**Kick-off: small hand-launched reconnaissance aircraft**

Army reconnaissance platoons need to see past the next ridge without waiting for a larger aircraft. We will build them a small hand-launched electric reconnaissance aircraft, with an antenna mast and a control console on the ground. Volume is 60 systems a year. Build cost should stay under €12,000 a system. The computer and the ground battery come from army stock.

**In the air**
- 45 minutes' flight at 45 to 90 km/h. The platoons' chargers are set for 14.8 V packs; the drive is rated at 450 W.
- Live pictures from ahead, from both sides and from straight below, at 5 km.
- At most 4.2 kg and 1.65 m span, so that one soldier can throw it. It must also take the existing bungee, which pulls 120 N through a bridle with two rings.
- It stands a 4 g pull-out, and lands without a runway on hard, level ground, coming down at 4 m/s.
- The propeller stays dead until the thrower arms it.

**On the ground**
- The middle of the directional antenna is at least 1.2 m up. The mast stands without pegs on level ground in gusts of 15 m/s.
- Mast and console weigh at most 16 kg, without carrying packs.
- They house the army's 12 V 18 Ah battery (181 x 77 x 167 mm, 5.4 kg) and its rugged 9.7 inch computer (214 x 164 x 53 mm, 2.1 kg).

**For the whole system**
- No packed piece is longer than 0.9 m, and the crew needs no tools to set up.
- It is used outdoors in dry weather.

We are a short-run workshop for sintered nylon and light metalwork. Nobody here lays up cloth, there is no money for moulds, and our sintering machine takes nothing longer than 330 mm.

**Design reasoning**

**What the flight asks of wing and battery**

I size for 3.8 kg, because a wing without moulded shells may come out heavy. At 45 km/h the air gives 96 Pa. With 0.40 m² of wing, the lift coefficient is 37 N / (96 x 0.40) = 0.96, which a cambered 10% section can reach with a little in hand. The span limit puts that area into chord: 305 mm over a centre wing 456 wide, tapering to 220 outboard, for a span of 1,460.

If lift is eight times drag, cruise takes 37 / 8 x 12.5 = 58 W of thrust power. That is about 116 W at half efficiency, plus some 16 W for electronics. A 14.8 V, 9 Ah pack holds 133 Wh; four fifths of it lasts 106 / 132 = 0.8 h.

**A wing without moulds**

Moulded composite would be lightest, but we lay up no cloth. Sintered shells 0.9 thick over 0.8 m² of surface would weigh about 0.7 kg and need many joints. Polycarbonate 0.3 thick weighs about 0.29 kg. It is wrapped hot round the nose and bonded all over to routed foam, which keeps it from buckling. Flutes in the foam save weight and carry the leads. Carbon tubes 12 x 10.1 are the main spars.

At 4 g and 3.2 kg each outer panel lifts 41 N, 227 mm from its joint. With the centre wing's own lift, that makes about 20 N m beside the pod: 20,000 / 84.5 mm³ = 237 MPa in the carbon spar.

The panels slide onto bent tubes 10 x 1. Landing decides these: I estimate 30 N m as a panel's mass stops, so 30,000 / 58 mm³ = 517 MPa. Aluminium 6061 would yield at about 275, so the joiners are 42CrMo4 tube at about 750. Beside the pod the same force, 30 / 0.227 = 132 N, has an arm of 418 mm. That makes 55 N m, or 650 MPa if the carbon spar bears it alone.

**Coming down without a runway**

A shallow glide needs a long clear strip, and a parachute adds mass and repacking. I stall the aircraft instead. The whole tailplane turns, 15° one way and 45° with its trailing edge up, and the aircraft sinks onto two foam skids 20 thick. Stopping from 4 m/s in half that depth means 16 / (2 x 0.010) = 800 m/s², so I design for 90 g. The 850 g battery then presses with 750 N. It stands on webs directly over the front skid.

The pod's neck, between the payload bay and the battery bay, is the critical place. Knees and doublers in both flanks carry the nose across it. With these alone I estimate 41 MPa there in a level landing, and at 5° nose down the 48 at which the nylon yields. Battery and leads fill the inside, so the flanks are 3 thicker outside. Between the payload bay's corner and the hatch's edge this raises the section modulus from about 2,700 to 3,700 mm³. That leaves 41 x 2.7 / 3.7 = 30 MPa in a level landing and 48 x 2.7 / 3.7 = 35 at 5°, for less than 20 g of nylon.

**A slim nose ahead of the cameras**

The forward camera looks out under the motor, so the nose is a tube only 32 across. A direct-drive outrunner of this power is typically 35 wide. A 28 mm inrunner with a 4.4:1 planetary gear fits. By the usual propeller rule, a 10.5 x 8 inch propeller at 8,000 rpm takes 1.1 x 0.875⁴ x 0.667 x 8³ = 220 W, or 0.26 N m; the drive gives 0.35, and 0.45 at peak. At 450 W the current is 30 A, and the controller is rated for 50.

The aluminium firewall sleeves motor and gear and cools them in the slipstream. The blades fold back for landing, since an upright blade clears flat ground by only 18 mm.

The payload module below holds three fixed cameras, for ahead and both sides, and one that tilts from level to straight down.

**One servo for five axes**

Every surface and the camera use the same bought servo, 0.3 N m in use and 0.5 at peak. Arms and horns are both 18 long, so torque passes 1:1.
- Aileron at 90 km/h: 383 Pa x 0.033 m² x 0.6 = 7.6 N at 23 mm, 0.17 N m.
- Rudder: 383 x 0.023 x 0.8 = 7 N at 34 mm, 0.24 N m.
- Tailplane in flight: 18 N at 6 mm, 0.11 N m. Stalled at 45 km/h: 6.8 N at 34 mm, 0.23 N m.
- The small camera cradle needs less than any of these.

**A light tail on a thin boom**

A carbon boom 12 x 9 carries the tail. The tailplane's 18 N act 608 mm behind the boom's socket: 10.9 N m / 116 mm³ = 94 MPa. Fin and tail cone have walls of 0.9, and the spinner is brass, because the balance point must lie ahead of the neutral point. I estimate 24 to 34 mm, depending on the foam's density.

**A mast that carries its own ballast**

A tripod would be one more thing to carry, while the 5.4 kg battery is already there. It stands low in an aluminium box, and the mast screws onto the lid. A 15 m/s gust presses with 138 Pa; on 0.11 m³ of drag area times height, that makes 15 N m. The bare box resists with 11.8 x 9.81 x 0.057 = 6.6 N m and would tip. Guys need pegs. Four legs, folded flat under the floor, swing out by 120° and move the nearest tipping edge to 193 mm, which gives 22 N m. With half the weight on one tip, a leg sees 58 N x 183 mm over the 16 x 8 left beside its spring's well: 62 MPa in 6061.

The upper tube slides down 325 for the pack. A collar with a wing screw holds height and heading. The crew turns the panel by hand; a motor would cost money, mass and current.

The console is a sintered case round the army's computer, with a folded aluminium hood.

**How 60 a year gets made**

Pod, tail cone, fin, the ribs at the wing's joints and the cases are sintered nylon, which needs no tooling and allows curved walls with bosses inside. The pod would be 442 long, so it splits at a screwed lap; its longer part takes 327 of the machine's 330. Flat pieces are laser-cut; box wall and hood are folded. Hubs, boom fittings and mast fittings are mostly turned or milled aluminium. Motor, controller, servos, blades, radios, cameras and carbon tubes are bought.

**Wires that join with the airframe**

Nose, payload, wing, panels and boom have plugs that mate as the parts go together. The tail's servos sit in the fin, so only wires run aft. The motor's leads pass the battery on one side, those of payload and antenna on the other. The power board cuts the motor controller's supply unless the sunk arming switch is on and the autopilot asks for it. The mast's cable winds round the tubes, which leaves slack for sliding and turning.

**Building and opening it**

Wing cores take spars and leads before the skin closes over them. The avionics are wired on a tray at the bench and slide in from behind; with the wing off, four screws release the pod's tail to reach them. In the field, eight thumb screws, magnets and two turn tabs hold the aircraft together.

**Check against the brief**

- 45 minutes: 0.8 h by calculation at 45 km/h, and less at higher speed; to be tested. At 90 km/h it is missed: even with no more drag, flight takes 37 / 8 x 25 / 0.5 + 16 = 247 W, and 106 / 247 = 0.43 h. A battery for 45 minutes there would weigh 0.85 x 0.75 / 0.43 = 1.5 kg and could take the aircraft to 4.4 kg, so the buyer must say before release whether 45 minutes at 45 km/h will do, with 90 for short dashes.
- 45 to 90 km/h: to be tested. The propeller's pitch speed is 27 m/s against 25, so little is left at the top. Its thrust there has to be worked out against at least 37 / 8 = 4.6 N of drag; if it falls short, the pitch must be coarser.
- 14.8 V, 450 W: met.
- Views: met, with all four cameras sharing one video link. Pictures at 5 km: to be tested.
- 4.2 kg: the design mass is 3.2 kg, but my estimate of the pieces is 3.5 to 3.8; within the limit, to be weighed.
- Span: met, 1.46 m of 1.65.
- Bungee: met for the pull; a bar through the pod takes 60 N a side at some 12 MPa, and its throats open aft to drop the rings. They are 4.5 wide, so the buyer must tell us how thick the rings are. The bridle can cross the propeller's disc, and the autopilot cannot tell whether the rings are off. So it wakes with the motor's supply held cut, and asks for it only when the console releases it: before a throw by hand, but on the bungee only after the crew has seen both rings and the bridle fall clear. Until then the aircraft glides, and sinks 12.5 / 8 = 1.6 m a second; whether the bungee lifts it high enough for that is to be tested.
- 4 g: 237 MPa in the spar by calculation, or 281 at 3.8 kg, where wrapped carbon tube usually bears about 500; the joint between wing and pod is to be tested.
- Landing at 4 m/s: to be tested, boom and tail included, but the centre spar comes first, since 650 MPa is too much for it. Either a sum with the wing's give and the skin's share brings that down, or the spar must be stronger. At 5° nose down the pod's neck stays clear of yield by calculation, 35 against 48 MPa.
- Arming: met for the propeller; the servos stay live.
- Antenna height: met, 1.33 m against 1.2.
- 15 m/s gusts: met by calculation, 22 against 15 N m, where the ground grips with a friction of 0.22. On slopes the legs' tips are pegged.
- 16 kg: 14.5 to 15 by estimate; within the limit, to be weighed.
- Battery and computer: both fit; the box is 250 x 104 x 254 inside, the console's case 227 x 187 x 62.5.
- 0.9 m packed: met; the lowered mast is 0.82 m with its whip off, the centre wing 0.62 m.
- No tools: met; screws, tabs, legs, mast and whip are all turned by hand.
- Dry weather: met; nose and box are vented, so rain is excluded.
- €12,000: not costed. Parts and hours must be added up before release, which will also show whether we can make 60 a year. Mould-free parts, one servo type and the hand-turned antenna serve it.

design.py (build123d, millimetres) builds the pieces and their assembly, and ends with product, the parts list, where each made piece names the folder of its shop programs. Its other words: bodies: what moves as one, the first standing still; joins: how the copies of a body hold; joints: a tree, each at 0 in the pose drawn; stops: copies that meet at the end of a range; loops: pins that close a linkage; couples: gears, screws, belts and cables; cables: drawn only; order: each copy with the way it comes from, and how far; show: about six seconds of the product at work; beside: lies by the product; yearly: how many are made in a year; spec: the ratings, loads, sizes and flows of such a product; drives: what moves each axis; tools: tool points with their payload; balances: it walks, flies, swims or balances; unit: two parts of one bought reducer or screw. Part 1 of 5:

FILE: design.py
"""X runs along the span, y aft from the spinner's tip, z up from the floor."""

import functools
import math

from build123d import *


# ---------------------------------------------------------------- common sizes
GLUE = 0.1  # bond line
PRESS = 0.02  # a dowel's hole is reamed so much under size
PLAY = 0.2  # between sintered faces that slide
RUN = 0.3  # a sintered hole is so much wider than what turns or slides in it
REAMED = 0.03  # a reamed hole is so much wider than the pin that turns in it
SKIN = 0.3
BED = SKIN + 0.15  # cores and ribs lie this far under the outside
LINER, FLUTE_WEB, CORE_GAP = 2.5, 4, 0.3  # foam over a core's flutes and between them; bond line at its ends
STRIP_W, STRIP_T = 4, 0.5  # bonded between the two lips of each trailing edge
PLATE = 1.5  # ribs, webs and horns
COVER = 1  # servo covers and windows
INSERT_D, INSERT_L, INSERT_HOLE = 4, 4, 7  # M3 heat-set insert
PILOT, PILOT_DEPTH = 1.7, 7  # for tapping screws 2.2
CLEAR = {2.2: 2.5, 3: 3.4, 4: 4.5, 5: 5.5, 6: 6.6}  # ISO 273, medium
PLUG_W, PLUG_H, PLUG_L, PLUG_NOSE = 16, 8, 8, 5  # blind-mate plugs, signal and power alike

# ---------------------------------------------------------------- servo and linkage
SERVO_T, SERVO_BACK, SERVO_FORE, SERVO_H = 10, 6, 18, 15  # thickness; case behind and ahead of the shaft; along it
LUG_L, LUG_T = 6, 1.5
LUG_AT = (-SERVO_BACK - LUG_L / 2 - 0.5, SERVO_FORE + LUG_L / 2 + 0.5)
ARM, ARM_T, ARM_LIFT = 18, 2, 1  # arms and horns are equal: each linkage is a parallelogram
ROD_D, ROD_BEND, ROD_LEG, KEEPER_T = 2.5, 4, 9.5, 1.2
ROD_OFF = ROD_BEND + 0.2  # from the wire's centre to the face of an arm
SHORT_ROD = 60

# ---------------------------------------------------------------- wing
SPAN, KINK = 1460, 228
WING_Y, WING_Z, INCIDENCE, DIHEDRAL = 433, 196, 3, 7
ROOT_CHORD, TIP_CHORD = 305, 220
PANEL_L, TIP_RISE = 484, 17
CENTRE_HALF = 218  # of the centre skin
HINGE_AT = 0.73  # of the chord
# Corners of the section in per cent of the chord, round the nose from the lower trailing edge, and their radii in mm
WING_FOIL = ((100, -3, 0), (13, -3, 220), (1.8, -1.9, 9), (-0.8, 0.3, 3), (3, 3.2, 22), (10, 5.6, 95), (23, 7.2, 240), (42, 7, 400), (60, 5.1, 380), (100, -2.6, 0))
UNDERSIDE = WING_FOIL[0][1] / 100  # of the chord
SPAR_Y, SPAR_Z, SPAR_D, SPAR_BORE = 75, 4.5, 12, 10.1
REAR_SPAR_Y, REAR_SPAR_Z, REAR_SPAR_D = 215, 0, 6
JOINER_D, JOINER_WALL, JOINER_LEG, JOINER_R = 10, 1, 80, 60
FLUTES_FROM, FLUTES_TO, CORE_END = 0.055, 0.8, 0.95  # of the chord
END_RIB = 8  # under the skin
MAGNET_Y, PANEL_PLUG_Y, PANEL_PIN_Y = (52, 160), 121, 190
SKIN_BACK, WEB_BACK = 6, 12  # skin and rear web end this far ahead of the aileron's axis
AILERON_GAP, AILERON_RIBS = 1.5, (13, 200, 207, 474)  # along its axis
AILERON_NOSE, AILERON_WEDGE, AILERON_SPAR = 5.5, 5.5, 4  # nose radius, half angle, tube
AXLE_HOLE, HINGE_LUG_W, HINGE_LUG_D, HINGE_WINDOW_D = 4.07, 5, 8, 14  # the middle hinge reaches through the aileron's nose, between two ribs
AILERON_CORE_FROM, AILERON_CORE_BACK = 3, 12  # behind the axis and ahead of the trailing edge
HORN_AT = AILERON_RIBS[1] - PLATE - GLUE / 2
HORN_TAB = (3, 17)  # behind the axis
BAY_OPENING, BAY_LAP = (-6, 22, -28, 16), 8  # of an aileron servo: x from, to; y from, to
PITOT_X, PITOT_L, PITOT_D, PITOT_WALL, PITOT_SPIGOT = 223, 45, 3, 0.5, 5  # the spigot takes the hose
KEEL_FROM, KEEL_TO, KEEL_HALF, KEEL_T, KEEL_DEEP = 44, 134, 22, 3, 15  # the wing's key in the pod
KEEL_SCREWS = [(x, y) for x in (-14, 14) for y in (62, 116)]
KEEL_RAIL, KEEL_DOWEL_X, KEEL_AXIS, KEEL_LOCK_Y, KEEL_SLIDE, KEEL_WIRES_Y = 4, 15, 9, 128, 9, 92

# ---------------------------------------------------------------- pod: y, half width, bottom, top
POD_ROWS = ((268, 14, 70, 134), (274, 22, 55, 147), (284, 29, 39, 161), (302, 34, 25, 171), (332, 36, 18, 174), (370, 37, 18, 179), (433, 37, 18, 192),
            (490, 37, 18, 208), (540, 37, 18, 210), (590, 33, 32, 204), (640, 24, 66, 178), (685, 15, 93, 140), (710, 10, 102, 123))
POD_FULL = (3, 2.4)  # below and above the middle; 2 would be an ellipse
POD_WALL, WALL = 1.4, 2.4
BELLY, BELLY_T = 20, 3
POD_SPLIT, POD_LAP = 580, 14  # the pod is longer than the printer's room
LAP_SCREWS_Z, LAP_SEAT, LAP_INSERT_SUNK = (70, 152), 33, 3.5  # the pod's tail unscrews for the avionics
PAYLOAD_TOP, PAYLOAD_END, ROOF_RISE = 126, 336, 2  # the bay's roof rises forward by so many degrees, so that the nose can spring in a landing
BAY_FROM, BAY_TO, DECK, LIP_L, LIP_H = 346, 420, 142, 12, 3  # battery bay, its hatch and the lips that locate it
CHEEK_L, CHEEK_H, CHEEK_BLEND = 18, 16, 20  # the bay's sides rise toward the nose
KNEE_X, KNEE_FOOT, KNEE_HEEL, KNEE_TO = 16, 112, 354, 404  # a knee in each flank carries the nose between the two bays
DOUBLER_X, DOUBLER_FOOT = 33, 97  # the flanks are thicker under the knees
NECK_T, NECK_PAD = 3, (316, 384, 108, 160)  # and so much thicker outside, round the neck: y from, to; z from, to
BATTERY_W, BATTERY_L, BATTERY_H, BATTERY_Z, BATTERY_EDGE = 50, 68, 124, 36, 6  # 420 cm3 for 133 Wh
TAB_REACH, TAB_W, TAB_T, TAB_LIFT, TAB_RAMP = 11.5, 9, 3, 1, 2  # a wave spring lifts each tab against its screw's head
TABS = ((BAY_FROM - 5, 178), (BAY_TO + 5, 191))  # y and seat of the turn tabs
PAD_W, PAD_L, PAD_T, PAD_SQUEEZE = 26, 48, 5, 1.5
LEAD_X, LEAD_Z, LEAD_BEND = 29.5, 102, 12  # where leads pass the battery, and their radius round it
STUB_Y, STUB_FOOT, STUB_TOP = 324, 181, 236
# Two pads of EPP take a deep-stall landing at 4 m/s in half their depth, at about 90 g
SKIDS_Y, SKID_L, SKID_W, SKID_T, SKID_CORNER = (390, 502), 104, 44, BELLY, 10
HOOK_Y, HOOK_Z, HOOK_HALF, HOOK_W, HOOK_T, HOOK_X, HOOK_THROAT = 431, 152, 44, 14, 3, 38, 4.5  # for the bridle of a 120 N bungee, level with the balance point
STACK_Y, BOARD_W, BOARD_L, BOARD_T, BOARD_CORNER, BOARD_HOLE, WIRE_HOLE = 522, 40, 84, 1.6, 3, 3.2, 3
BOARD_HOLES = [(x, y) for x in (-15.25, 15.25) for y in (-30.5, 30.5)]  # 30.5 flight-controller pattern, doubled in length
POWER_PADS = {"battery plus": (-5, -37.5), "battery minus": (5.5, -37.5), "motor plus": (-5, -5.5), "motor minus": (5.5, -30)}
POWER_LINK, STACK_PINS = (15.5, 8), ["+12V", "+12V", "GND", "AMPS", "VOLTS", "GND", "MOTOR_ON", "GND", "+5V", "+5V"]  # power board to autopilot
ARMING_HEADER, SERVO_FEED, SERVO_HEADERS = (-5, 38), (14.5, -15), {"wing": (-7, -37.5), "payload": (4, -37.5), "tail": (-1, 37.5)}  # on the power and servo boards
HEADERS = {"nose": (-9, -38), "wing": (0, -30), "payload": (7, -38), "tail": (7, 38), "satellite": (-7, 38), "modem": (-16, 17), "video": (-16, -15)}  # on the autopilot
TRAY_FROM, TRAY_TO, TRAY_Z, TRAY_HALF, TRAY_UPRIGHT = 458, 566, 52, 22.5, 19.8  # the avionics' tray
TRAY_PLUGS_X, TRAY_PLUGS_Z, RAIL_T = 9.5, (80, 94), 1.6
STACK_Z, MOUNT_H, SPACER_H, DECK_T = TRAY_Z + INSERT_HOLE, 8, 20, 1.5
SWITCH_X, SWITCH_Y, SWITCH_Z, SWITCH_D, SWITCH_WALL, SWITCH_WELL = -21, 612, 104, 12, 3, 18  # sunk in a well, behind the thrower's hand
RECEIVER_SHELF = (600, 628, 142)  # y from, to; z
LOCK_SEAT = {"nose": 25, "payload": 38, "wing": 32, "boom": 18.5, "tail": 14.5}  # thumb screws bear so far from the middle

# ---------------------------------------------------------------- nose, measured aft along the thrust line
NOSE_Z, DOWN_THRUST = 150, 2
HUB_D, SPINNER_L, YOKE_T, FLANGE_T = 24, 22, 10, 6.5
PROP_R, PROP_PITCH = 133, 203  # 10.5 x 8 inch
PIN_R, PIN_D, BLADE_ROOT, YOKE_W, FORK_FLOOR = 22.5, 3, 8, 14, 1.5  # folding-blade root 8 x 3
PIN_AT = SPINNER_L + FORK_FLOOR + BLADE_ROOT / 2
BLADE_ROWS = ((40, 13, 4.5), (56, 22, 3), (78, 25, 2.4), (104, 21, 1.8), (124, 13, 1.4), (PROP_R, 6, 1))  # radius, chord, thickness
YOKE_R, FORK_FROM, FORK_CORNER, HUB_DOWEL_R, STUD_D, STUD_FROM = 27, 16, 2.2, 8, 8, 12
SHAFT_D, SHAFT_FLAT, SHAFT_FROM = 5, 2, 28
FIREWALL_AT, FIREWALL_T, FIREWALL_D, GEAR_PCD, GEAR_PILOT = 41, 3, 30, 20, 14
TUBE_D, TUBE_WALL, CONE_TO, TUBE_TO = 32, 1, 60, 310
TUBE_FROM, FIREWALL_SPIGOT = 130, 20  # ahead of the tube, the firewall sleeves the whole motor
INLET_D, MOTOR_INLET_AT, INLET_AT, OUTLET_D, OUTLETS_AT = 6, 76, 160, 8, (240, 254)
COLLAR_FROM, COLLAR_D, NOSE_LOCK, LOCK_HOLE = 268, 38, 291, 3.2
BAND_L, BAND_SLIT, BAND_SCREW_R, BAND_EAR, BAND_EAR_D = 12, 1.5, 24.5, 6, 10  # the collar's mouth is a clamp
MOTOR_D, GEAR_L, MOTOR_L, GEAR_RATIO = 28, 24, 56, 4.4
ESC_AT, ESC_L, ESC_W, ESC_T, SLED_FROM, SLED_RING, SLED_RAIL = 170, 60, 22, 9, 140, 8, 10

# ---------------------------------------------------------------- payload
TILT_Y, TILT_Z, CHIN_R, CHIN_HALF = 306, 58, 35, 18
WINDOW_HALF, WINDOW_UP, WINDOW_DOWN = 12, 14, 108  # the chin window reaches so many degrees above and below straight ahead
CAMERA_W, CAMERA_L, LENS_D, LENS_L = 19, 12, 14, 12  # 19 mm board camera
PORT_D, PORT_GLASS, PORT_HOLE = 23, 19, 15
EYE_Z, SIDE_EYE_Y, SIDE_EYE_X = 112, 320, 37
CHASSIS_T, CRADLE_HALF = 3, 12
GUIDE_X, GUIDE_Z, GUIDE_L, PAYLOAD_PLUG_Z, PAYLOAD_PLUG_IN = 27, 90, 12, 84, 6
SHELL_SCREW_X, SHELL_SCREW_Z, SHELL_SCREW_SUNK = 30, 74, 2

# ---------------------------------------------------------------- boom and tail
BOOM_Z, BOOM_D, BOOM_BORE = 112, 12, 9
BOOM_ENDS = (652, 1140)  # of the ferrules
SOCKET_D, SOCKET_DEEP, SOCKET_END, FERRULE_L, FERRULE_IN, BOOM_LOCK = 16, 60, 10, 26, 24, 18
ROUND_PLUG_D, SOCKET_RIM, FERRULE_BORE = 8, 2, 4
KEY_D, KEY_L, KEY_LEAD, KEY_AT, KEY_SLOT_W, KEY_SLOT_DEEP = 3, 3.8, 0.3, 3, 3.04, 5  # two pins in each socket keep the tail upright
CONE_ROWS = ((1082, 9.5), (1150, 14), (1220, 16), (1300, 15.5), (1372, 12))  # y, radius
FIN_FOOT, FIN_SEAM, FIN_TOP, FIN_LAP = 114, 130, 347, 6
FIN_NOSE_Y, FIN_HALF, FIN_END_HALF = (1152, 1314), (14, 9), (9.5, 6.5)  # at the foot and at the top
FIN_WALL, CONE_WALL, FIN_COVER_T, TAIL_KEEL_T = 0.9, 0.9, 0.5, 1  # thin, for the balance
CONE_THROAT, CONE_FLARE = 18, 4.5  # behind the boom's socket the cone's bore is so wide, and opens at so many degrees a side
FIN_SOLID_TO = 1180  # the fin's foot is solid ahead of this
RUDDER_Y, RUDDER_CHORD, RUDDER_Z, RUDDER_LUGS = 1382, 103, (118, 338), (141, 315)
KEEL_LINE = ((1086, 103), (1076, 86), (1145, 65), (1225, 29), (1328, 28), (1368, 62), (1368, 103))  # y, z of the tail keel's corners
TAILPLANE_SPAN, TAILPLANE_CHORD, TAILPLANE_Y, TAILPLANE_Z = 370, 160, 1284, 372
TAIL_FOIL = ((100, -0.38, 0), (60, -5, 250), (20, -5, 200), (4, -2.8, 14), (-1.5, 0, 3), (4, 2.8, 14), (20, 5, 200), (60, 5, 250), (100, 0.38, 0))
TAIL_TIP, TAIL_SPIGOT, TAIL_SPAR_Y, TAIL_SPAR_D, TAIL_FLUTES = 4, 6, 36, 6, ((10, 29, 1), (43, 126, 4))  # flutes: from, to, how many
PIVOT_Y, PIVOT_Z, PIVOT_D, EAR_IN, EAR_T = 1330, 356, 3, 5.5, 2.5
ROCKER_DOWEL, ROCKER_SCREW, ROCKER_FROM, ROCKER_STEP, ROCKER_SLOT, ROCKER_TO = 9.5, 30, -6, 22, 25.5, 36  # behind the pivot
ROCKER_HALF, ROCKER_TOP, ROCKER_BASE, ROCKER_BOSS, ROCKER_EARS = 14, 8, 5.5, 1.5, -3.2
PITCH_SERVO_X, PITCH_SERVO_Z, RUDDER_ARM_Z, FIN_SEAT_X, FIN_LEDGE = 6, 160, 216, 12.5, 6
LONG_ROD = PIVOT_Z - PITCH_SERVO_Z
FIN_HATCH = (1288, 1360, 138, 232)  # y from, to; z from, to

# ---------------------------------------------------------------- base box and mast, about the mast's axis
MAST_X, MAST_Y, MAST_HEADING = 501, -547, 33
BOX_X, BOX_Y = 78, 8  # the box's middle
BOX_L, BOX_W, BOX_H, LID_T, LID_OVER, LID_RIM, LID_RECESS = 254, 114, 291, 8, 4, 12, 4
BOX_WALL, BOX_PLATE, BOX_COVER, FIELD_BORDER, FIELD_DEEP = 2, 10, 8, 32, 6
BOX_SCREWS_X, BOX_BEND, MAST_SOCKET_AT = (-100, 0, 100), 2, (-22, -28)
LEG_L, LEG_T, LEG_HUB_R, LEG_TIP_R, LEG_GAP, LEG_SWING = 183, 8, 20, 9, 2, 120  # four outriggers lie folded under the box and swing out against the wind
LEG_BORE, LEG_LEAD, LEG_WELL, PEG_HOLE = 8.1, 0.3, 24, 8  # an outrigger's pivot hole, the well for its spring, and a hole for a ground peg
LEG_WASHER_D, LEG_WASHER_T = 28, 1
LEG_STOP_D, LEG_STOP_L, LEG_STOP_R, LEG_NOTCH_PLAY = 6, 16, 18, 0.5  # a pin in the floor runs in a notch of each hub
LEG_THREAD, LEG_THREAD_L, LEG_SHOULDER_D, LEG_SHOULDER_L = 6, 9, 8, 5  # DIN 923 M6 x 5
DISC_D, DISC_BORE, DISC_T, DISC_FITTED = 23, 8.2, 1, 1.3  # disc spring to DIN 2093
BOX_SWITCH_Z, JACK_Z, JACK_D, FUSE_X, FUSE_Z = 190, 220, 8, -80, 224  # main switch, charging socket and fuse
CELL_L, CELL_W, CELL_H, STRAP_W, STRAP_FOOT, STRAP_BEND = 181, 77, 167, 25, 22, 5  # 12 V 18 Ah block
CELL_CUSHION = (100, 40, 16)  # one on each side of it
STOP_X, STOP_D, STOP_L, STOP_PLAY = 70, 8, 40, 0.5  # four pins in the floor stop it sideways
END_Y, END_Z, VENT_L, VENT_W, BOX_VENTS_Z = (-22, 18), 215, 30, 3, (31, 37, 256, 262)  # console antenna, data socket and vents in the far end
SEAL_D, SEAL_CORD, GROOVE_W, GROOVE_DEEP = 60, 2, 3, 1.5  # O-ring under the mast's foot
INTERFACE_X, INTERFACE_L, INTERFACE_W, INTERFACE_H, INTERFACE_EAR = 55, 100, 70, 30, 12
THREAD_DEEP, DRILL_DEEP, FOOT_THREAD, INTERFACE_THREAD = 10, 14, 19, 7  # blind tapped holes
FOOT_D, FOOT_T, FOOT_SLEEVE, FOOT_STUD = 78, 8, 24, 10  # the mast unscrews from this stud
LOWER_D, UPPER_D, MAST_WALL, LOWER_TOP = 60, 28, 2, 682
CAP_T, CAP_SPIGOT, PISTON_L = 6, 14, 24
CLAMP_D, CLAMP_T, CLAMP_SCREW_R, CLAMP_SLIT, CLAMP_SEAT, CLAMP_EAR, CLAMP_CORNER = 37, 12, 22.5, 3, 10, 28, 5
COLLAR_SCREW_R, COLLAR_LUG = 22, 10
HEAD_D, HEAD_FROM, HEAD_TOP, HEAD_DEEP, HEAD_ARM_T, HEAD_ARM_BACK, HEAD_SCREW_R = 38, 1236, 1300, 46, 12, -4, 11
WHIP_X, WHIP_BASE_D, WHIP_BASE_H, WHIP_NECK_D, WHIP_NECK_H, WHIP_D, WHIP_TOP, BALL_D = -115, 39, 61, 14, 27, 3, 1815, 16
WHIP_STUD, WHIP_BUSH_D, WHIP_BUSH_HOLE, WHIP_IN, LEAD_HOLE = 12, 9, 15, 20, 5
FEED_D, FEED_THREAD, FEED_PIN_D, FEED_PIN, FEED_LINE = 6, 5, 1.3, 8, 10  # the coaxial feed-throughs of panel and whip
ARRAY_W, ARRAY_T, ARRAY_BACK, ARRAY_TOP, ARRAY_PLATE, ARRAY_WALL = 190, 23, 22, 1428, 2, 1.6
ARRAY_SCREWS_X, ARRAY_BOSS = (-76, -14), 7
PATCH_W, PATCH_PITCH, HALF_WAVE, PATCH_LINE, PATCH_T = 56, 84, 65, 4, 0.5  # four patches for 2.3 GHz
SPACER_W, SPACER_L, SPACER_T, SOLDER_ROOM = 150, 180, 5, 40  # the foam keeps clear of the soldered feed
RECEIVER_FROM, RECEIVER_H, RECEIVER_T, RECEIVER_GLAND_X = 20, 142, 20, 48
MAST_CABLE_D, COIL_R, COIL_PITCH = 6, 40, 213

# ---------------------------------------------------------------- console, about its middle; its front faces the aircraft
CONSOLE_X, CONSOLE_Y = -11, -665
CONSOLE_L, CONSOLE_W, CONSOLE_H, CONSOLE_TUCK, CONSOLE_BAND, CONSOLE_WALL, BEZEL_T = 256, 216, 65, 12, 22, 2.5, 3
SCREEN_L, SCREEN_W = 196, 145
HOOD_TOP, HOOD_T, LEDGE, LEDGE_T = 220, 1.5, 22, 2
COMPUTER_L, COMPUTER_W, COMPUTER_H, CUSHION_T, CUSHION_W = 214, 164, 53, 12, 12
BEZEL_SCREW_IN, LEDGE_SCREW_Y, LEDGE_SCREW_Z = 9, 72, 54
DATA_SOCKET_Y, DATA_SOCKET_Z, DATA_SOCKET_D, DATA_BOSS_D, DATA_BOSS_L = -50, 23, 30, 40, 22
DATA_THREAD, DATA_THREAD_L, DATA_DEEP, PORT_BAY = 20, 8, 18, (26, 40, 18)  # the computer's ports lie in a bay: deep, wide, high

CUT, KEEP = Mode.SUBTRACT, Mode.INTERSECT
ON_FLOOR = (Align.CENTER, Align.CENTER, Align.MIN)
FAR = 2000


def sin(degrees):
    return math.sin(math.radians(degrees))


def cos(degrees):
    return math.cos(math.radians(degrees))


def tan(degrees):
    return math.tan(math.radians(degrees))


def between(pair, share):
    return pair[0] + (pair[1] - pair[0]) * share


def facing(at, way, x=None):
    """A place whose z axis points that way."""
    return Plane(at, x_dir=x, z_dir=way).location


def point(place, *at):
    return (place * Pos(*at)).position


def way(place, *along):
    return point(place, *along) - place.position


def starboard(place, own="x"):
    """The place on the other side, for a piece that is even about its own x, y or z, or is mirrored about it."""
    x, z = way(place, 1, 0, 0), way(place, 0, 0, 1)
    flip = lambda v: Vector(-v.X, v.Y, v.Z)
    return facing(flip(place.position), flip(z) * (-1 if own == "z" else 1), flip(x) * (-1 if own == "x" else 1))


def both(*places, own="x"):
    return [*places, *(starboard(place, own) for place in places)]


def block(x0, x1, y0, y1, z0, z1, mode=Mode.ADD, on=Location()):
    with Locations(on * Pos((x0 + x1) / 2, (y0 + y1) / 2, (z0 + z1) / 2)):
        Box(abs(x1 - x0), abs(y1 - y0), abs(z1 - z0), mode=mode)


def boss(place, d, z0, z1, mode=Mode.ADD):
    with Locations(place * Pos(0, 0, min(z0, z1))):
        Cylinder(d / 2, abs(z1 - z0), align=ON_FLOOR, mode=mode)


def bore(place, d, z0, z1):
    boss(place, d, z0, z1, CUT)


def turned(outline):
    """A solid of revolution about z through (radius, z) corners; a third number rounds the way to that corner."""
    with BuildPart() as part:
        with BuildSketch(Plane.XZ):
            with BuildLine():
                for a, b in zip(outline, [*outline[1:], outline[0]]):
                    RadiusArc(a[:2], b[:2], -b[2]) if len(b) > 2 else Line(a[:2], b[:2])
            make_face()
        revolve(axis=Axis.Z)
    return part.part


def ring(d, inner, z0, z1):
    return turned([(inner / 2, z0), (d / 2, z0), (d / 2, z1), (inner / 2, z1)])


def mirrored(piece):
    with BuildPart() as part:
        add(piece)
        mirror(about=Plane.YZ, mode=Mode.REPLACE)
    return part.part


def in_frame(frame, piece):
    """The piece about that frame's own axes."""
    with BuildPart() as part:
        with Locations(frame.inverse()):
            add(piece)
    return part.part


# ================================================================ outer bodies
def foil_corners(foil, chord):
    return [(chord * y / 100, chord * z / 100, radius) for y, z, radius in foil]


def wrap(corners, inset, end=None):
    """Flats and arcs of a section, so far inside its skin, cut off at end."""
    points = [Vector(y, z) for y, z, _ in corners]
    ways = [(b - a).normalized() for a, b in zip(points, points[1:])]
    inward = [Vector(w.Y, -w.X) for w in ways]
    moved = [p + (a + b) * (inset / (1 + a.dot(b))) for p, a, b in zip(points, [inward[0], *inward], [*inward, inward[-1]])]
    if end:
        for k in (0, -1):
            moved[k] += ways[k] * ((end - moved[k].X) / ways[k].X)
    edges, at = [], moved[0]
    for corner, (_, _, radius), before, after in zip(moved[1:], corners[1:], ways, ways[1:]):
        reach = (radius - inset) * tan(before.get_angle(after) / 2)
        edges += [Edge.make_line(at, corner - before * reach), Edge.make_tangent_arc(corner - before * reach, before, corner + after * reach)]
        at = corner + after * reach
    return [*edges, Edge.make_line(at, moved[-1])]


def section(corners, inset=0, end=None):
    edges = wrap(corners, inset, end)
    return Face(Wire([*edges, Edge.make_line(edges[-1] @ 1, edges[0] @ 0)]))


def skin(stations):
    """One sheet wrapped round the nose, between two stations of (x, corners, end)."""
    outlines = []
    for x, corners, end in stations:
        outer, inner = wrap(corners, 0, end), wrap(corners, SKIN, end)
        rim = Wire([*outer, Edge.make_line(outer[-1] @ 1, inner[-1] @ 1), *inner[::-1], Edge.make_line(inner[0] @ 0, outer[0] @ 0)])
        outlines.append(Plane.YZ.offset(x) * Face(rim))
    with BuildPart() as part:
        loft(outlines, ruled=True)
    return part.part


def chord_at(x):
    return between((ROOT_CHORD, TIP_CHORD), x / PANEL_L)


def wing_corners(x=0):
    return foil_corners(WING_FOIL, chord_at(x))


def hinge_y(x):
    return HINGE_AT * chord_at(x)


def hinge_point(x):
    """Midway between the two skins."""
    (y0, z0, _), (y1, z1, _) = WING_FOIL[-2:]
    top = between((z0, z1), (100 * HINGE_AT - y0) / (y1 - y0)) / 100
    return Vector(x, hinge_y(x), chord_at(x) * (top + UNDERSIDE) / 2)


def panel_body(x0, x1, inset=0, back=None):
    """The outer panel between two stations, whole or ending so far ahead of the hinge."""
    with BuildPart() as part:
        loft([Plane.YZ.offset(x) * section(wing_corners(x), inset, None if back is None else hinge_y(x) - back) for x in (x0, x1)], ruled=True)
    return part.part


def centre_body(x0, x1, inset=0, end=None):
    with BuildPart() as part:
        extrude(Plane.YZ.offset(x0) * section(wing_corners(), inset, end), x1 - x0, dir=(1, 0, 0))
    return part.part


def smooth(rows, y):
    """The row at y, on curves that pass through the given rows without overshooting them."""
    rates = [[(v - u) / (b[0] - a[0]) for u, v in zip(a, b)] for a, b in zip(rows, rows[1:])]
    slopes = [rates[0], *([2 * p * q / (p + q) if p * q > 0 else 0 for p, q in zip(a, b)] for a, b in zip(rates, rates[1:])), rates[-1]]
    k = max(0, min(len(rows) - 2, sum(row[0] <= y for row in rows) - 1))
    step = rows[k + 1][0] - rows[k][0]
    t = (y - rows[k][0]) / step
    return [(1 + 2 * t) * (1 - t) ** 2 * a + t * (1 - t) ** 2 * step * p + t * t * (3 - 2 * t) * b + t * t * (t - 1) * step * q
            for a, b, p, q in zip(rows[k], rows[k + 1], slopes[k], slopes[k + 1])]


@functools.cache
def pod_body(inset=0, stations=30, spokes=10):
    """The pod from end to end, or the room so far inside it. The stations lie at even steps along its skin."""
    steps = [math.hypot(b[0] - a[0], max(abs(v - u) for u, v in zip(a[1:], b[1:])) / 2) for a, b in zip(POD_ROWS, POD_ROWS[1:])]
    rows = [(sum(steps[:k]), *row) for k, row in enumerate(POD_ROWS)]
    outlines = []
    for k in range(stations + 1):
        along = between((1.5 * inset, sum(steps) - inset), k / stations)
        (y, *sizes), (ahead, *later) = smooth(rows, along)[1:], smooth(rows, along + 1)[1:]
        half, bottom, top = (a + sign * inset * math.hypot(1, (b - a) / (ahead - y)) for a, b, sign in zip(sizes, later, (-1, 1, -1)))
        arches = []
        for full, up in zip(POD_FULL, (-1, 1)):
            angles = [180 * n / spokes for n in range(spokes + 1)]
            reach = [(abs(sin(a)) ** full + abs(cos(a)) ** full) ** (-1 / full) for a in angles]
            rim = [Vector(up * half * r * cos(a), y, (top + bottom) / 2 + up * (top - bottom) / 2 * r * sin(a)) for a, r in zip(angles, reach)]
            rise = Vector(0, 0, up * (top - bottom) / 2 * math.pi / spokes)
            arches.append(Edge.make_spline(rim, [rise, -rise], parameters=list(range(spokes + 1)), scale=False))
        outlines.append(Wire(arches))
    return Solid.make_loft(outlines)


def fin_share(z):
    return (z - FIN_FOOT) / (FIN_TOP - FIN_FOOT)


def fin_body(z0, z1, inset=0):
    """An elliptical nose and flanks that close in toward the rudder."""
    with BuildPart() as part:
        for z in (z0, z1):
            nose, half, end_half = (between(pair, fin_share(z)) for pair in (FIN_NOSE_Y, FIN_HALF, FIN_END_HALF))
            end = RUDDER_Y - end_half - 1
            widest = between((nose, end), 0.55)
            with BuildSketch(Plane.XY.offset(z)):
                with Locations((0, widest)):
                    Ellipse(widest - nose - 3 * inset, half - inset, rotation=90)
                    Rectangle(FAR, FAR, align=(Align.CENTER, Align.MIN), mode=CUT)
                Polygon((half - inset, widest), (end_half - inset, end - inset), (inset - end_half, end - inset), (inset - half, widest), align=None)
        loft(ruled=True)
    return part.part


def rudder_body(inset=0):
    """A round nose on the hinge line, which is the z axis, and two flats."""
    with BuildPart() as part:
        for z in (RUDDER_Z[0] + inset, RUDDER_Z[1] - inset):
            radius = between(FIN_END_HALF, fin_share(z)) - inset
            end = RUDDER_CHORD - 19 * inset
            with BuildSketch(Plane.XY.offset(z)):
                with BuildLine():
                    ThreePointArc((-radius, 0), (0, -radius), (radius, 0))
                    Polyline((radius, 0), (0.5, end), (-0.5, end), (-radius, 0))
                make_face()
        loft(ruled=True)
    return part.part


def cone_body(inset=0, start=CONE_ROWS[0][0], throat=0):
    with BuildPart() as part:
        with BuildSketch(Plane.XY.offset(BOOM_Z)):
            with BuildLine():
                stations = [between((start, CONE_ROWS[-1][0] - inset), k / 6) for k in range(7)]
                flank = Spline([(smooth(CONE_ROWS, y)[1] - inset, y) for y in stations])
                Polyline(flank @ 1, (0, stations[-1]), (0, start), flank @ 0)
            make_face()
            if throat:
                Polygon((throat / 2, start), (throat, start), (throat, start + throat / 2 / tan(CONE_FLARE)), align=None, mode=CUT)
        revolve(axis=Axis((0, 0, BOOM_Z), (0, 1, 0)))
    return part.part


def tip_body(inset=0):
    """The tip thins out and sweeps up; its trailing edge grows thicker."""
    reach = (SPAN / 2 - KINK) / cos(DIHEDRAL) + (TIP_RISE + SPAR_Z) * tan(DIHEDRAL) - PANEL_L
    rows = ((0, 0, 1, 1), (0.35, 0.15, 0.995, 0.85), (0.7, 0.5, 0.98, 0.55), (1, 1, 0.94, 0.2))  # out, up, chord, thickness
    first, *middle, last = wing_corners(PANEL_L)
    outline = lambda up, thick: section([first, *middle, (last[0], between((first[1], last[1]), (1 + 1.5 * up) / thick), 0)], inset / thick, 0.85 * TIP_CHORD if inset else None)
    with BuildPart() as part:
        loft([Plane.YZ.offset(PANEL_L + PLAY + out * (reach - PLAY)) * Pos(TIP_CHORD * (1 - long) * 0.7, up * TIP_RISE)
              * outline(up, thick).transform_geometry(Matrix([[long, 0, 0, 0], [0, thick, 0, 0], [0, 0, 1, 0], [0, 0, 0, 1]]))
              for out, up, long, thick in (rows[:3] if inset else rows)])
    return part.part


# ================================================================ frames
WING = Pos(0, WING_Y, WING_Z) * Rot(-INCIDENCE, 0, 0)
OUTER = Pos(KINK, 0, SPAR_Z) * Rot(0, -DIHEDRAL, 0) * Pos(0, 0, -SPAR_Z)  # the port panel, seen from the centre wing
PANEL = WING * OUTER
HINGE_WAY = (hinge_point(PANEL_L) - hinge_point(0)).normalized()
TRAILING = [Vector(x, chord_at(x), chord_at(x) * (WING_FOIL[0][1] + WING_FOIL[-1][1]) / 200) for x in (0, PANEL_L)]
AILERON = facing(hinge_point(0), HINGE_WAY.cross(TRAILING[0] - hinge_point(0)), HINGE_WAY)  # x along the hinge, y to the trailing edge
NOSE = facing((0, 0, NOSE_Z), (0, cos(DOWN_THRUST), sin(DOWN_THRUST)), (0, -sin(DOWN_THRUST), cos(DOWN_THRUST)))  # z aft, x up
TAILPLANE = Pos(0, TAILPLANE_Y, TAILPLANE_Z)
MAST = Pos(MAST_X, MAST_Y, 0) * Rot(0, 0, MAST_HEADING)
BOX = MAST * Pos(BOX_X, BOX_Y, 0)
CONSOLE = Pos(CONSOLE_X, CONSOLE_Y, 0)
# Fin and console case are sintered aslant: the fin stands along its leading edge, the case across the bed's corners.
FIN = facing((0, FIN_NOSE_Y[0], FIN_FOOT), (0, FIN_NOSE_Y[1] - FIN_NOSE_Y[0], FIN_TOP - FIN_FOOT), (1, 0, 0))
CASE = Rot(45, 0, 0)
UNDER = UNDERSIDE * ROOT_CHORD  # the centre wing's flat underside
AFT, ACROSS, UP = Vector(0, 1, 0), Vector(1, 0, 0), Vector(0, 0, 1)


def across(x, y, z):
    """A place whose z axis points along x; its own x is y, its own y is z."""
    return facing((x, y, z), ACROSS, AFT)


# The aileron's servo lies on the lower skin, its shaft parallel to the hinge.
LINK_WAY = UP.cross(HINGE_WAY).normalized()
HORN_ROOT = point(AILERON, HORN_AT, 0, 0)
SERVO_AXIS = HORN_ROOT - LINK_WAY * SHORT_ROD
CRANK = way(AILERON, 0, 0, -1)
LOWER_SKIN = Plane((0, 0, UNDER), z_dir=(UNDERSIDE * (ROOT_CHORD - TIP_CHORD) / PANEL_L, 0, 1))
SERVO_BAY = facing(SERVO_AXIS.project_to_plane(LOWER_SKIN), LOWER_SKIN.z_dir, LINK_WAY.cross(LOWER_SKIN.z_dir))
AILERON_SERVO = facing(SERVO_AXIS + HINGE_WAY * (ARM_LIFT + ARM_T - PLATE / 2), -HINGE_WAY, LINK_WAY.cross(HINGE_WAY))
BAY_SCREWS = [(x, y) for x in (BAY_OPENING[0] - BAY_LAP / 2, BAY_OPENING[1] + BAY_LAP / 2) for y in (BAY_OPENING[2] - BAY_LAP / 2, BAY_OPENING[3] + BAY_LAP / 2)]
RUDDER_SERVO = facing((0, RUDDER_Y - SHORT_ROD, RUDDER_ARM_Z - ARM_LIFT), UP, -ACROSS)
PITCH_SERVO = facing((PITCH_SERVO_X, PIVOT_Y, PITCH_SERVO_Z), ACROSS, AFT)
TILT_SERVO = facing((CRADLE_HALF + ARM_LIFT, TILT_Y, TILT_Z), -ACROSS, UP)
FIN_SCREWS = [(y, z) for y in (FIN_HATCH[0] + FIN_LEDGE / 2, FIN_HATCH[1] - FIN_LEDGE / 2) for z in (FIN_HATCH[2] + FIN_LEDGE / 2, FIN_HATCH[3] - FIN_LEDGE / 2)]


def lug_seats(servo, side):
    """Where the screws bear on a servo's two lugs, on that flat side of it."""
    return [servo * facing((side * LUG_T / 2, y, -SERVO_H / 2), (side, 0, 0)) for y in LUG_AT]


def servo_posts(servo, side, height, mode=Mode.ADD):
    for end, y in zip((-SERVO_BACK - PLAY, SERVO_FORE + PLAY), LUG_AT):
        block(-side * LUG_T / 2, -side * height, end, y + math.copysign(3, y), -SERVO_H / 2 - 3.5, -SERVO_H / 2 + 3.5, mode, servo)


def pilots(seats, under=0):
    for seat in seats:
        bore(seat, PILOT, 0, -under - PILOT_DEPTH)


def plug_pocket(place, z0, z1, mode=CUT, wall=GLUE):
    block(-PLUG_W / 2 - wall, PLUG_W / 2 + wall, -PLUG_H / 2 - wall, PLUG_H / 2 + wall, z0, z1, mode, place)


def plate(outline, thickness):
    with BuildPart() as part:
        extrude(outline, thickness / 2, both=True)
    return part.part


# ================================================================ wing
def depth_at(corners, y):
    """Underside and top of a section."""
    heights = sorted(between((a[1], b[1]), (y - a[0]) / (b[0] - a[0])) for a, b in zip(corners, corners[1:]) if min(a[0], b[0]) <= y < max(a[0], b[0]))
    return heights[0], heights[-1]


def lightening(corners, stations, rim=4):
    return [(y, (low + high) / 2, round(high - low - 2 * rim - 1)) for y in stations for low, high in [depth_at(corners, y)]]


def rib(corners, end, holes):
    with BuildSketch() as outline:
        add(section(corners, BED, end))
        for y, z, d in holes:
            with Locations((y, z)):
                Circle(d / 2, mode=CUT)
    return plate(outline.sketch, PLATE)


def flutes(base, stations):
    """Each flute of a core as (x, front, back, roof) at its two stations, seen from the core's underside."""
    ends = []
    for x, corners, _, fields in stations:
        pitches = [(front, (back - front + FLUTE_WEB) / count, count) for front, back, count in fields]
        spans = [(front + k * pitch, front + (k + 1) * pitch - FLUTE_WEB) for front, pitch, count in pitches for k in range(count)]
        tops = [[point(base.inverse(), x, y, depth_at(corners, y)[1] - BED) for y in span] for span in spans]
        ends.append([(x, a.Y, b.Y, min(a.Z, b.Z) - LINER) for a, b in tops])
    return list(zip(*ends))


def spar_lines(base, spars):
    return [(facing(point(base.inverse(), 0, y, z), way(base.inverse(), 1, 0, 0), AFT), d + 2 * GLUE) for y, z, d in spars]


def foam_core(base, stations, spars):
    """Fills a skin and lies on its flat underside, base. A station is (x, corners, (front, back), fields of flutes)."""
    plan = [(x + gap, y) for (x, _, edges, _), gap, order in zip(stations, (CORE_GAP, -CORE_GAP), (-1, 1)) for y in edges[::order]]
    with BuildPart() as part:
        loft([base.inverse() * (Plane.YZ.offset(x) * section(corners, BED, edges[1] + 2)) for x, corners, edges, _ in stations], ruled=True)
        with BuildSketch():
            Polygon(*plan, align=None)
        extrude(amount=50, both=True, mode=KEEP)
        for flute in flutes(base, stations):
            for x, front, back, roof in flute:
                with BuildSketch(Plane.YZ.offset(x)):
                    Polygon((front, -1), (back, -1), (back, roof), (front, roof), align=None)
            loft(ruled=True, mode=CUT)
        for line, d in spar_lines(base, spars):
            with BuildSketch(Plane(line)):
                with Locations((0, -25)):
                    SlotCenterToCenter(50, d, rotation=90)
            extrude(amount=FAR, both=True, mode=CUT)
    return part.part


def edge_strip(length):
    with BuildSketch() as outline:
        Rectangle(length, STRIP_W)
    return plate(outline.sketch, STRIP_T)


def wing_fields(x):
    """Flutes ahead of the spar and behind it: from, to, how many."""
    clear = SPAR_D / 2 + FLUTE_WEB
    return [(FLUTES_FROM * chord_at(x), SPAR_Y - clear, 2), (SPAR_Y + clear, hinge_y(x) - WEB_BACK - FLUTE_WEB, 5)]


RIB_END, BLOCK_HALF, NOSE_ROOM = 0.92 * ROOT_CHORD, KEEL_HALF + 2, -5
MAIN_SPAR, REAR_SPAR = (SPAR_Y, SPAR_Z, SPAR_D), (REAR_SPAR_Y, REAR_SPAR_Z, REAR_SPAR_D)
CENTRE_HOLES = [*((y, z, d + 2 * GLUE) for y, z, d in (MAIN_SPAR, REAR_SPAR)), *lightening(wing_corners(), (34, 100, 126, 151, 174, 195, 236))]
CENTRE_STATIONS = [(x, wing_corners(), None) for x in (-CENTRE_HALF, CENTRE_HALF)]
PANEL_STATIONS = [(x, wing_corners(x), hinge_y(x) - SKIN_BACK) for x in (PLAY, PANEL_L)]
CENTRE_CORE_L, LAST_FIELD = CENTRE_HALF - END_RIB - BLOCK_HALF, (REAR_SPAR_Y + REAR_SPAR_D / 2 + FLUTE_WEB, FLUTES_TO * ROOT_CHORD, 1)
CENTRE_CORE = (Pos(0, 0, UNDER + BED), [(x, wing_corners(), (NOSE_ROOM, CORE_END * ROOT_CHORD), [*wing_fields(0), LAST_FIELD]) for x in (0, CENTRE_CORE_L)], [MAIN_SPAR, REAR_SPAR])
PANEL_CORE = (facing(LOWER_SKIN.offset(BED).origin, LOWER_SKIN.z_dir, AFT.cross(LOWER_SKIN.z_dir)),
              [(x, wing_corners(x), (NOSE_ROOM, hinge_y(x) - WEB_BACK - 2 * GLUE), wing_fields(x)) for x in (END_RIB, PANEL_L - END_RIB)], [MAIN_SPAR])
SPAR_END, PANEL_SPAR = KINK - 6, (5, PANEL_L + 3)
PANEL_PLUG = across(0, PANEL_PLUG_Y, SPAR_Z)
PANEL_PIN = across(0, PANEL_PIN_Y, SPAR_Z / 2)
MAGNETS = [across(0, y, SPAR_Z) for y in MAGNET_Y]
PITOT = facing((PITOT_X, 14, 1), -AFT)


def make_centre_skin():
    with BuildPart() as part:
        add(skin(CENTRE_STATIONS))
        for x, y in KEEL_SCREWS:
            bore(Pos(x, y, UNDER), CLEAR[3], -1, 1)
        bore(Pos(0, KEEL_WIRES_Y, UNDER), 12, -1, 1)
    return part.part


def make_centre_core():
    """Rigid foam, bonded to skin and spars; the pitot's hose and the panel's lead run in its flutes."""
    return foam_core(*CENTRE_CORE)


def make_centre_strip():
    return edge_strip(2 * CENTRE_HALF)


def make_centre_block():
    """Two ribs, joined by a sleeve on each spar and by the floor that the keel is screwed to."""
    half, inside = BLOCK_HALF, KEEL_HALF - 0.5
    with BuildPart() as part:
        add(centre_body(-half, half, BED, RIB_END))
        block(-inside, inside, -10, FAR, UNDER + BED + PLATE, FAR, CUT)
        block(-inside, inside, -10, KEEL_FROM + 6, -FAR, FAR, CUT)
        block(-inside, inside, REAR_SPAR_Y + REAR_SPAR_D, FAR, -FAR, FAR, CUT)
        boss(across(0, SPAR_Y, SPAR_Z), SPAR_D + 3, -half, half)
        boss(across(0, REAR_SPAR_Y, REAR_SPAR_Z), REAR_SPAR_D + 3, -half, half)
        for y, z, d in CENTRE_HOLES:
            bore(across(0, y, z), d, -half, half)
        for x, y in KEEL_SCREWS:
            boss(Pos(x, y, UNDER + BED), 9, 0, INSERT_HOLE)
            bore(Pos(x, y, UNDER + BED), INSERT_D, 0, INSERT_HOLE)
        bore(Pos(0, KEEL_WIRES_Y, UNDER), 12, 0, 4)
    return part.part


def joint_face_bosses(on, depth):
    """Keeps material round what meets at the joint of centre wing and panel."""
    for place, d in [(across(0, SPAR_Y, SPAR_Z), SPAR_D + 5), (PANEL_PIN, 9), *((place, 13) for place in MAGNETS)]:
        bore(on * place, d, -depth, depth)
    plug_pocket(on * PANEL_PLUG, -PLUG_L, PLUG_L, wall=1.5)


def make_port_end_rib():
    """Closes the centre wing; its face is mitred to the dihedral."""
    start = CENTRE_HALF - END_RIB
    with BuildPart() as pocket:
        add(centre_body(start - 1, KINK + 5, BED + 1, 0.88 * ROOT_CHORD))
        block(-1, 50, -FAR, FAR, -50, 50, CUT, OUTER)
        joint_face_bosses(OUTER, 13)
        bore(across(0, REAR_SPAR_Y, REAR_SPAR_Z), REAR_SPAR_D + 3, start - 1, KINK + 5)
        bore(PITOT, 6, PITOT_SPIGOT, 20)
    with BuildPart() as part:
        add(centre_body(CENTRE_HALF + PLAY, KINK + 5))
        add(centre_body(start, CENTRE_HALF + 1, BED, RIB_END))
        block(0, 50, -FAR, FAR, -50, 50, CUT, OUTER)
        add(pocket.part, mode=CUT)
        bore(across(0, SPAR_Y, SPAR_Z), SPAR_D + 2 * GLUE, start, SPAR_END)
        bore(across(0, SPAR_Y, SPAR_Z), JOINER_D + 0.8, start, KINK + 5)
        bore(across(0, REAR_SPAR_Y, REAR_SPAR_Z), REAR_SPAR_D + 2 * GLUE, start, SPAR_END)
        for place in MAGNETS:
            bore(OUTER * place, 10 + 2 * GLUE, -3, 0)
        bore(OUTER * PANEL_PIN, 4 + RUN, -14, 0)
        plug_pocket(OUTER * PANEL_PLUG, -PLUG_L - 1, 0)
        bore(PITOT, PITOT_D + 2 * GLUE, -1, 20)
    return part.part


def make_joiner():
    """Bent to the dihedral; x runs out along the centre spar."""
    with BuildPart() as part:
        with BuildLine(Plane.XZ) as path:
            FilletPolyline((-JOINER_LEG, 0), (0, 0), (JOINER_LEG * cos(DIHEDRAL), JOINER_LEG * sin(DIHEDRAL)), radius=JOINER_R)
        with BuildSketch(Plane.YZ.offset(-JOINER_LEG)):
            Circle(JOINER_D / 2)
            Circle(JOINER_D / 2 - JOINER_WALL, mode=CUT)
        sweep(path=path.line)
    return part.part

def make_pitot_tube():
    return ring(PITOT_D, PITOT_D - 2 * PITOT_WALL, 0, PITOT_L)


KEEL_Z = UNDER - KEEL_AXIS
KEEL_PLUG = facing((0, KEEL_FROM, KEEL_Z), -AFT, ACROSS)
KEEL_DOWELS = [facing((x, KEEL_FROM, KEEL_Z), -AFT) for x in (-KEEL_DOWEL_X, KEEL_DOWEL_X)]
KEEL_LOCKS = both(across(KEEL_HALF, KEEL_LOCK_Y, KEEL_Z))


def make_wing_keel():
    """Two rails carry the pod's weight from the dowels in front and the thumb screws behind to the wing's four screws."""
    with BuildPart() as part:
        block(-KEEL_HALF, KEEL_HALF, KEEL_FROM, KEEL_TO, UNDER - KEEL_DEEP, UNDER)
        chamfer(part.edges().group_by(Axis.Z)[0], 1)
        block(KEEL_RAIL - KEEL_HALF, KEEL_HALF - KEEL_RAIL, KEEL_FROM + 10, KEEL_LOCK_Y - 6, -50, UNDER - KEEL_T, CUT)
        block(-11, 11, KEEL_LOCK_Y - 7, KEEL_TO, -50, UNDER - KEEL_T, CUT)
        for x, y in KEEL_SCREWS:
            bore(Pos(x, y, UNDER), CLEAR[3], -KEEL_T, 0)
        bore(Pos(0, KEEL_WIRES_Y, UNDER), 12, -KEEL_T, 0)
        plug_pocket(KEEL_PLUG, -11, 0)
        for place in KEEL_DOWELS:
            bore(place, 4 + 2 * GLUE, -8, 0)
        for place in KEEL_LOCKS:
            bore(place, INSERT_D, -INSERT_HOLE, 0)
    return part.part


def make_port_panel_skin():
    with BuildPart() as part:
        add(skin(PANEL_STATIONS))
        with BuildSketch(Plane(SERVO_BAY).offset(-2)):
            with Locations((BAY_OPENING[0], BAY_OPENING[2])):
                RectangleRounded(BAY_OPENING[1] - BAY_OPENING[0], BAY_OPENING[3] - BAY_OPENING[2], 1, align=Align.MIN)
            with Locations(*BAY_SCREWS):
                Circle(CLEAR[2.2] / 2)
        extrude(amount=4, mode=CUT)
    return part.part


HINGE_LUG = facing(point(AILERON, sum(AILERON_RIBS[1:3]) / 2, 0, 0), HINGE_WAY.cross(LINK_WAY), HINGE_WAY)  # y runs aft along the lug's arm
FRAME_SIZE = (BAY_OPENING[1] - BAY_OPENING[0] + 2 * BAY_LAP, BAY_OPENING[3] - BAY_OPENING[2] + 2 * BAY_LAP)
FRAME_MIDDLE = Pos(sum(BAY_OPENING[:2]) / 2, sum(BAY_OPENING[2:]) / 2)
BAY_ROOF = (SERVO_BAY.inverse() * AILERON_SERVO).position.Z + LUG_T / 2 + PILOT_DEPTH
FRAME_POCKET, POCKET_DEEP = PANEL_CORE[0].inverse() * SERVO_BAY * FRAME_MIDDLE, BAY_ROOF + 1 + GLUE - BED
LUG_SLOT, LUG_SLOT_W = FRAME_POCKET * Pos(point((SERVO_BAY * FRAME_MIDDLE).inverse() * HINGE_LUG, 0, 0, 0).X, 0, BED), HINGE_LUG_W + 1
LUG_SLOT_DEEP = point(PANEL_CORE[0].inverse() * HINGE_LUG, 0, 0, 0).Z + HINGE_LUG_D / 2 + 2 * GLUE


def make_port_panel_core():
    """Its pocket locates the servo frame, and its rear edge the web."""
    with BuildPart() as part:
        add(foam_core(*PANEL_CORE))
        with BuildSketch(Plane(FRAME_POCKET)):
            RectangleRounded(*(size + 2 * PLAY for size in FRAME_SIZE), BAY_LAP / 2 + PLAY)
        extrude(amount=POCKET_DEEP + BED, mode=CUT)
        block(-LUG_SLOT_W / 2, LUG_SLOT_W / 2, 0, 2 * SHORT_ROD, -1, LUG_SLOT_DEEP, CUT, LUG_SLOT)
    return part.part


WEB_FROM, WEB_TO = END_RIB + 0.5, PANEL_L - END_RIB - 0.5
WEB_SKEW = Vector(HINGE_WAY.X, HINGE_WAY.Y, 0).normalized()
WEB = facing((0, hinge_y(0) - WEB_BACK, 0), -LINK_WAY, WEB_SKEW) * Pos(0, 0, -PLATE / 2)


def make_rear_web():
    """Closes the panel ahead of the aileron, and bears the arm of its middle hinge."""
    ends = [(x / WEB_SKEW.X, *depth_at(wing_corners(x), hinge_y(x) - WEB_BACK + PLATE)) for x in (WEB_FROM, WEB_TO)]
    with BuildSketch() as outline:
        Polygon(*((x, low + BED) for x, low, _ in ends), *((x, high - BED - 0.02) for x, _, high in ends[::-1]), align=None)
        with Locations(point(WEB.inverse() * HINGE_LUG, 0, 0, 0).project_to_plane(Plane.XY)):
            Rectangle(HINGE_LUG_W + 2 * PLAY, HINGE_LUG_D + 2 * PLAY, mode=CUT)
    return plate(outline.sketch, PLATE)


SPAR_LINE = AILERON * across(0, 0, 0)  # the aileron's axle, which is pressed into the tip and can be drawn from the root
AXLE_IN = 6  # in the tip
AXLE = (1.5, PANEL_L / HINGE_WAY.X + AXLE_IN)


def make_port_root_rib():
    with BuildPart() as pocket:
        add(panel_body(PLATE, END_RIB + 1, BED + PLATE, back=-45))
        joint_face_bosses(Location(), END_RIB + 2)
        block(-1, 20, hinge_y(0) - 9, hinge_y(0) + 6, -50, 50, CUT)
    with BuildPart() as part:
        add(panel_body(0, END_RIB))
        block(-1, END_RIB + 1, -FAR, hinge_y(0) - SKIN_BACK + PLAY, -50, 50, CUT)
        add(panel_body(0, END_RIB, BED, back=0))
        add(pocket.part, mode=CUT)
        bore(across(0, SPAR_Y, SPAR_Z), SPAR_D + 2 * GLUE, PANEL_SPAR[0], END_RIB)
        bore(across(0, SPAR_Y, SPAR_Z), JOINER_D + 0.8, 0, END_RIB)
        for place in MAGNETS:
            bore(place, 10 + 2 * GLUE, 0, 3)
        bore(PANEL_PIN, 4 + 2 * GLUE, 0, END_RIB)
        plug_pocket(PANEL_PLUG, 0, END_RIB)
        bore(SPAR_LINE, AXLE_HOLE, -2, END_RIB + 2)
    return part.part


def make_port_wing_tip():
    with BuildPart() as pocket:
        add(tip_body(1.4))
        add(panel_body(PANEL_L - END_RIB - 1, PANEL_L + 1, 2.2, back=WEB_BACK - 0.5))
        bore(across(0, SPAR_Y, SPAR_Z), SPAR_D + 3, 0, FAR)
        block(0, FAR, hinge_y(PANEL_L) - 7, hinge_y(PANEL_L) + 5, -50, 50, CUT)
        block(PANEL_L + 14, FAR, 0, FAR, -50, 50, CUT)
    with BuildPart() as part:
        add(tip_body())
        add(panel_body(PANEL_L - END_RIB, PANEL_L + 0.6, BED, back=WEB_BACK - 2))
        add(pocket.part, mode=CUT)
        bore(across(0, SPAR_Y, SPAR_Z), SPAR_D + 2 * GLUE, 0, PANEL_SPAR[1])
        bore(SPAR_LINE, AILERON_SPAR - REAMED, AXLE[1] - AXLE_IN - 2, AXLE[1] + 1)
        bore(across(0, 0.8 * TIP_CHORD, -1.5), 4, PANEL_L, PANEL_L + 2)  # lets the powder out
    return part.part


def make_port_servo_frame():
    """Holds the servo, and reaches aft to the aileron's middle hinge, beside the horn."""
    x0, x1, y0, y1 = BAY_OPENING
    servo, lug = SERVO_BAY.inverse() * AILERON_SERVO, SERVO_BAY.inverse() * HINGE_LUG
    with BuildPart() as part:
        with BuildSketch(Plane(FRAME_MIDDLE).offset(BED)):
            RectangleRounded(*FRAME_SIZE, BAY_LAP / 2)
        extrude(amount=PLATE)
        block(x0 - 1, x1 + 1, y0 - 1, y1 + 1, BED, BAY_ROOF + 1)
        for x, y in BAY_SCREWS:
            boss(Pos(x, y), 6, BED, PILOT_DEPTH + 1)
        block(-HINGE_LUG_W / 2, HINGE_LUG_W / 2, y1 - 1 - SHORT_ROD, 0, -HINGE_LUG_D / 2, HINGE_LUG_D / 2, on=lug)
        boss(lug * across(0, 0, 0), HINGE_LUG_D, -HINGE_LUG_W / 2, HINGE_LUG_W / 2)
        bore(lug * across(0, 0, 0), AXLE_HOLE, -HINGE_LUG_W, HINGE_LUG_W)
        block(x0, x1, y0, y1, 0, BAY_ROOF, CUT)
        block(x0 - 2, x0, -26, -12, BED + 4, BAY_ROOF - 1, CUT)  # way for the leads
        servo_posts(servo, 1, LUG_T / 2 + PILOT_DEPTH + 0.5)
        pilots(lug_seats(servo, 1), LUG_T - 1)
        pilots([facing((x, y, 0), -UP) for x, y in BAY_SCREWS])
    return part.part


def make_servo_cover():
    x0, x1, y0, y1 = BAY_OPENING
    with BuildSketch() as outline:
        with Locations(((x0 + x1) / 2, (y0 + y1) / 2)):
            RectangleRounded(x1 - x0 + 2 * BAY_LAP, y1 - y0 + 2 * BAY_LAP, BAY_LAP / 2)
        with Locations(*BAY_SCREWS):
            Circle(CLEAR[2.2] / 2, mode=CUT)
        with Locations((0, -1)):
            SlotOverall(20, 4, rotation=90, mode=CUT)
    return plate(outline.sketch, COVER)


def aileron_corners(along):
    a, b = (point(AILERON.inverse(), *end) for end in TRAILING)
    chord, edge = between((a.Y, b.Y), (along - a.X) / (b.X - a.X)), SKIN + (STRIP_T + GLUE) / 2
    half = edge + (chord + AILERON_NOSE) * tan(AILERON_WEDGE)
    return [(chord, -edge, 0), (-AILERON_NOSE, -half, AILERON_NOSE), (-AILERON_NOSE, half, AILERON_NOSE), (chord, edge, 0)]


AILERON_STATIONS = [(x, aileron_corners(x), None) for x in (-10, PANEL_L + 10)]
AILERON_ENDS = [AILERON.inverse() * across(x, 0, 0) for x in (END_RIB + AILERON_GAP, PANEL_L - AILERON_GAP)]
HINGE_WINDOW = facing((sum(AILERON_RIBS[1:3]) / 2, -AILERON_NOSE, 0), -AFT, ACROSS)
AILERON_EDGE = [point(AILERON.inverse(), *between(TRAILING, x / PANEL_L)) for x in (END_RIB + AILERON_GAP + 1, PANEL_L - AILERON_GAP - 1)]
AILERON_STRIP = facing((AILERON_EDGE[0] + AILERON_EDGE[1]) / 2, UP, AILERON_EDGE[1] - AILERON_EDGE[0]) * Pos(0, -STRIP_W / 2)


def aileron_core(x0, x1):
    """What foam_core takes, for a wedge that lies on the lower flank."""
    flank = [Vector(x, *aileron_corners(x)[k][:2]) for x, k in ((x0, 1), (x1, 1), (x0, 0))]
    under = Plane(flank[0], z_dir=(flank[1] - flank[0]).cross(flank[2] - flank[0])).offset(BED)
    stations = [(x, corners, (AILERON_CORE_FROM, corners[0][0] - AILERON_CORE_BACK), [(AILERON_CORE_FROM + FLUTE_WEB, 0.55 * corners[0][0], 2)]) for x in (x0, x1) for corners in [aileron_corners(x)]]
    return facing(Vector().project_to_plane(under), under.z_dir, flank[1] - flank[0]), stations, []


INNER_AILERON_CORE = aileron_core(AILERON_RIBS[0] + PLATE / 2, HORN_AT - PLATE / 2)
OUTER_AILERON_CORE = aileron_core(AILERON_RIBS[2] + PLATE / 2, AILERON_RIBS[3] - PLATE / 2)


def make_port_inner_aileron_core():
    return foam_core(*INNER_AILERON_CORE)


def make_port_outer_aileron_core():
    return foam_core(*OUTER_AILERON_CORE)


def make_aileron_strip():
    return edge_strip(round((AILERON_EDGE[1] - AILERON_EDGE[0]).length))


def make_port_aileron_skin():
    with BuildPart() as part:
        add(skin(AILERON_STATIONS))
        block(-FAR, FAR, -FAR, FAR, -50, 0, CUT, AILERON_ENDS[0])
        block(-FAR, FAR, -FAR, FAR, 0, 50, CUT, AILERON_ENDS[1])
        block(HORN_AT - PLATE / 2 - PLAY, HORN_AT + PLATE / 2 + PLAY, HORN_TAB[0] - 0.5, HORN_TAB[1] + 0.5, -20, 0, CUT)
        bore(HINGE_WINDOW, HINGE_WINDOW_D, -AILERON_NOSE, 1)
    return part.part
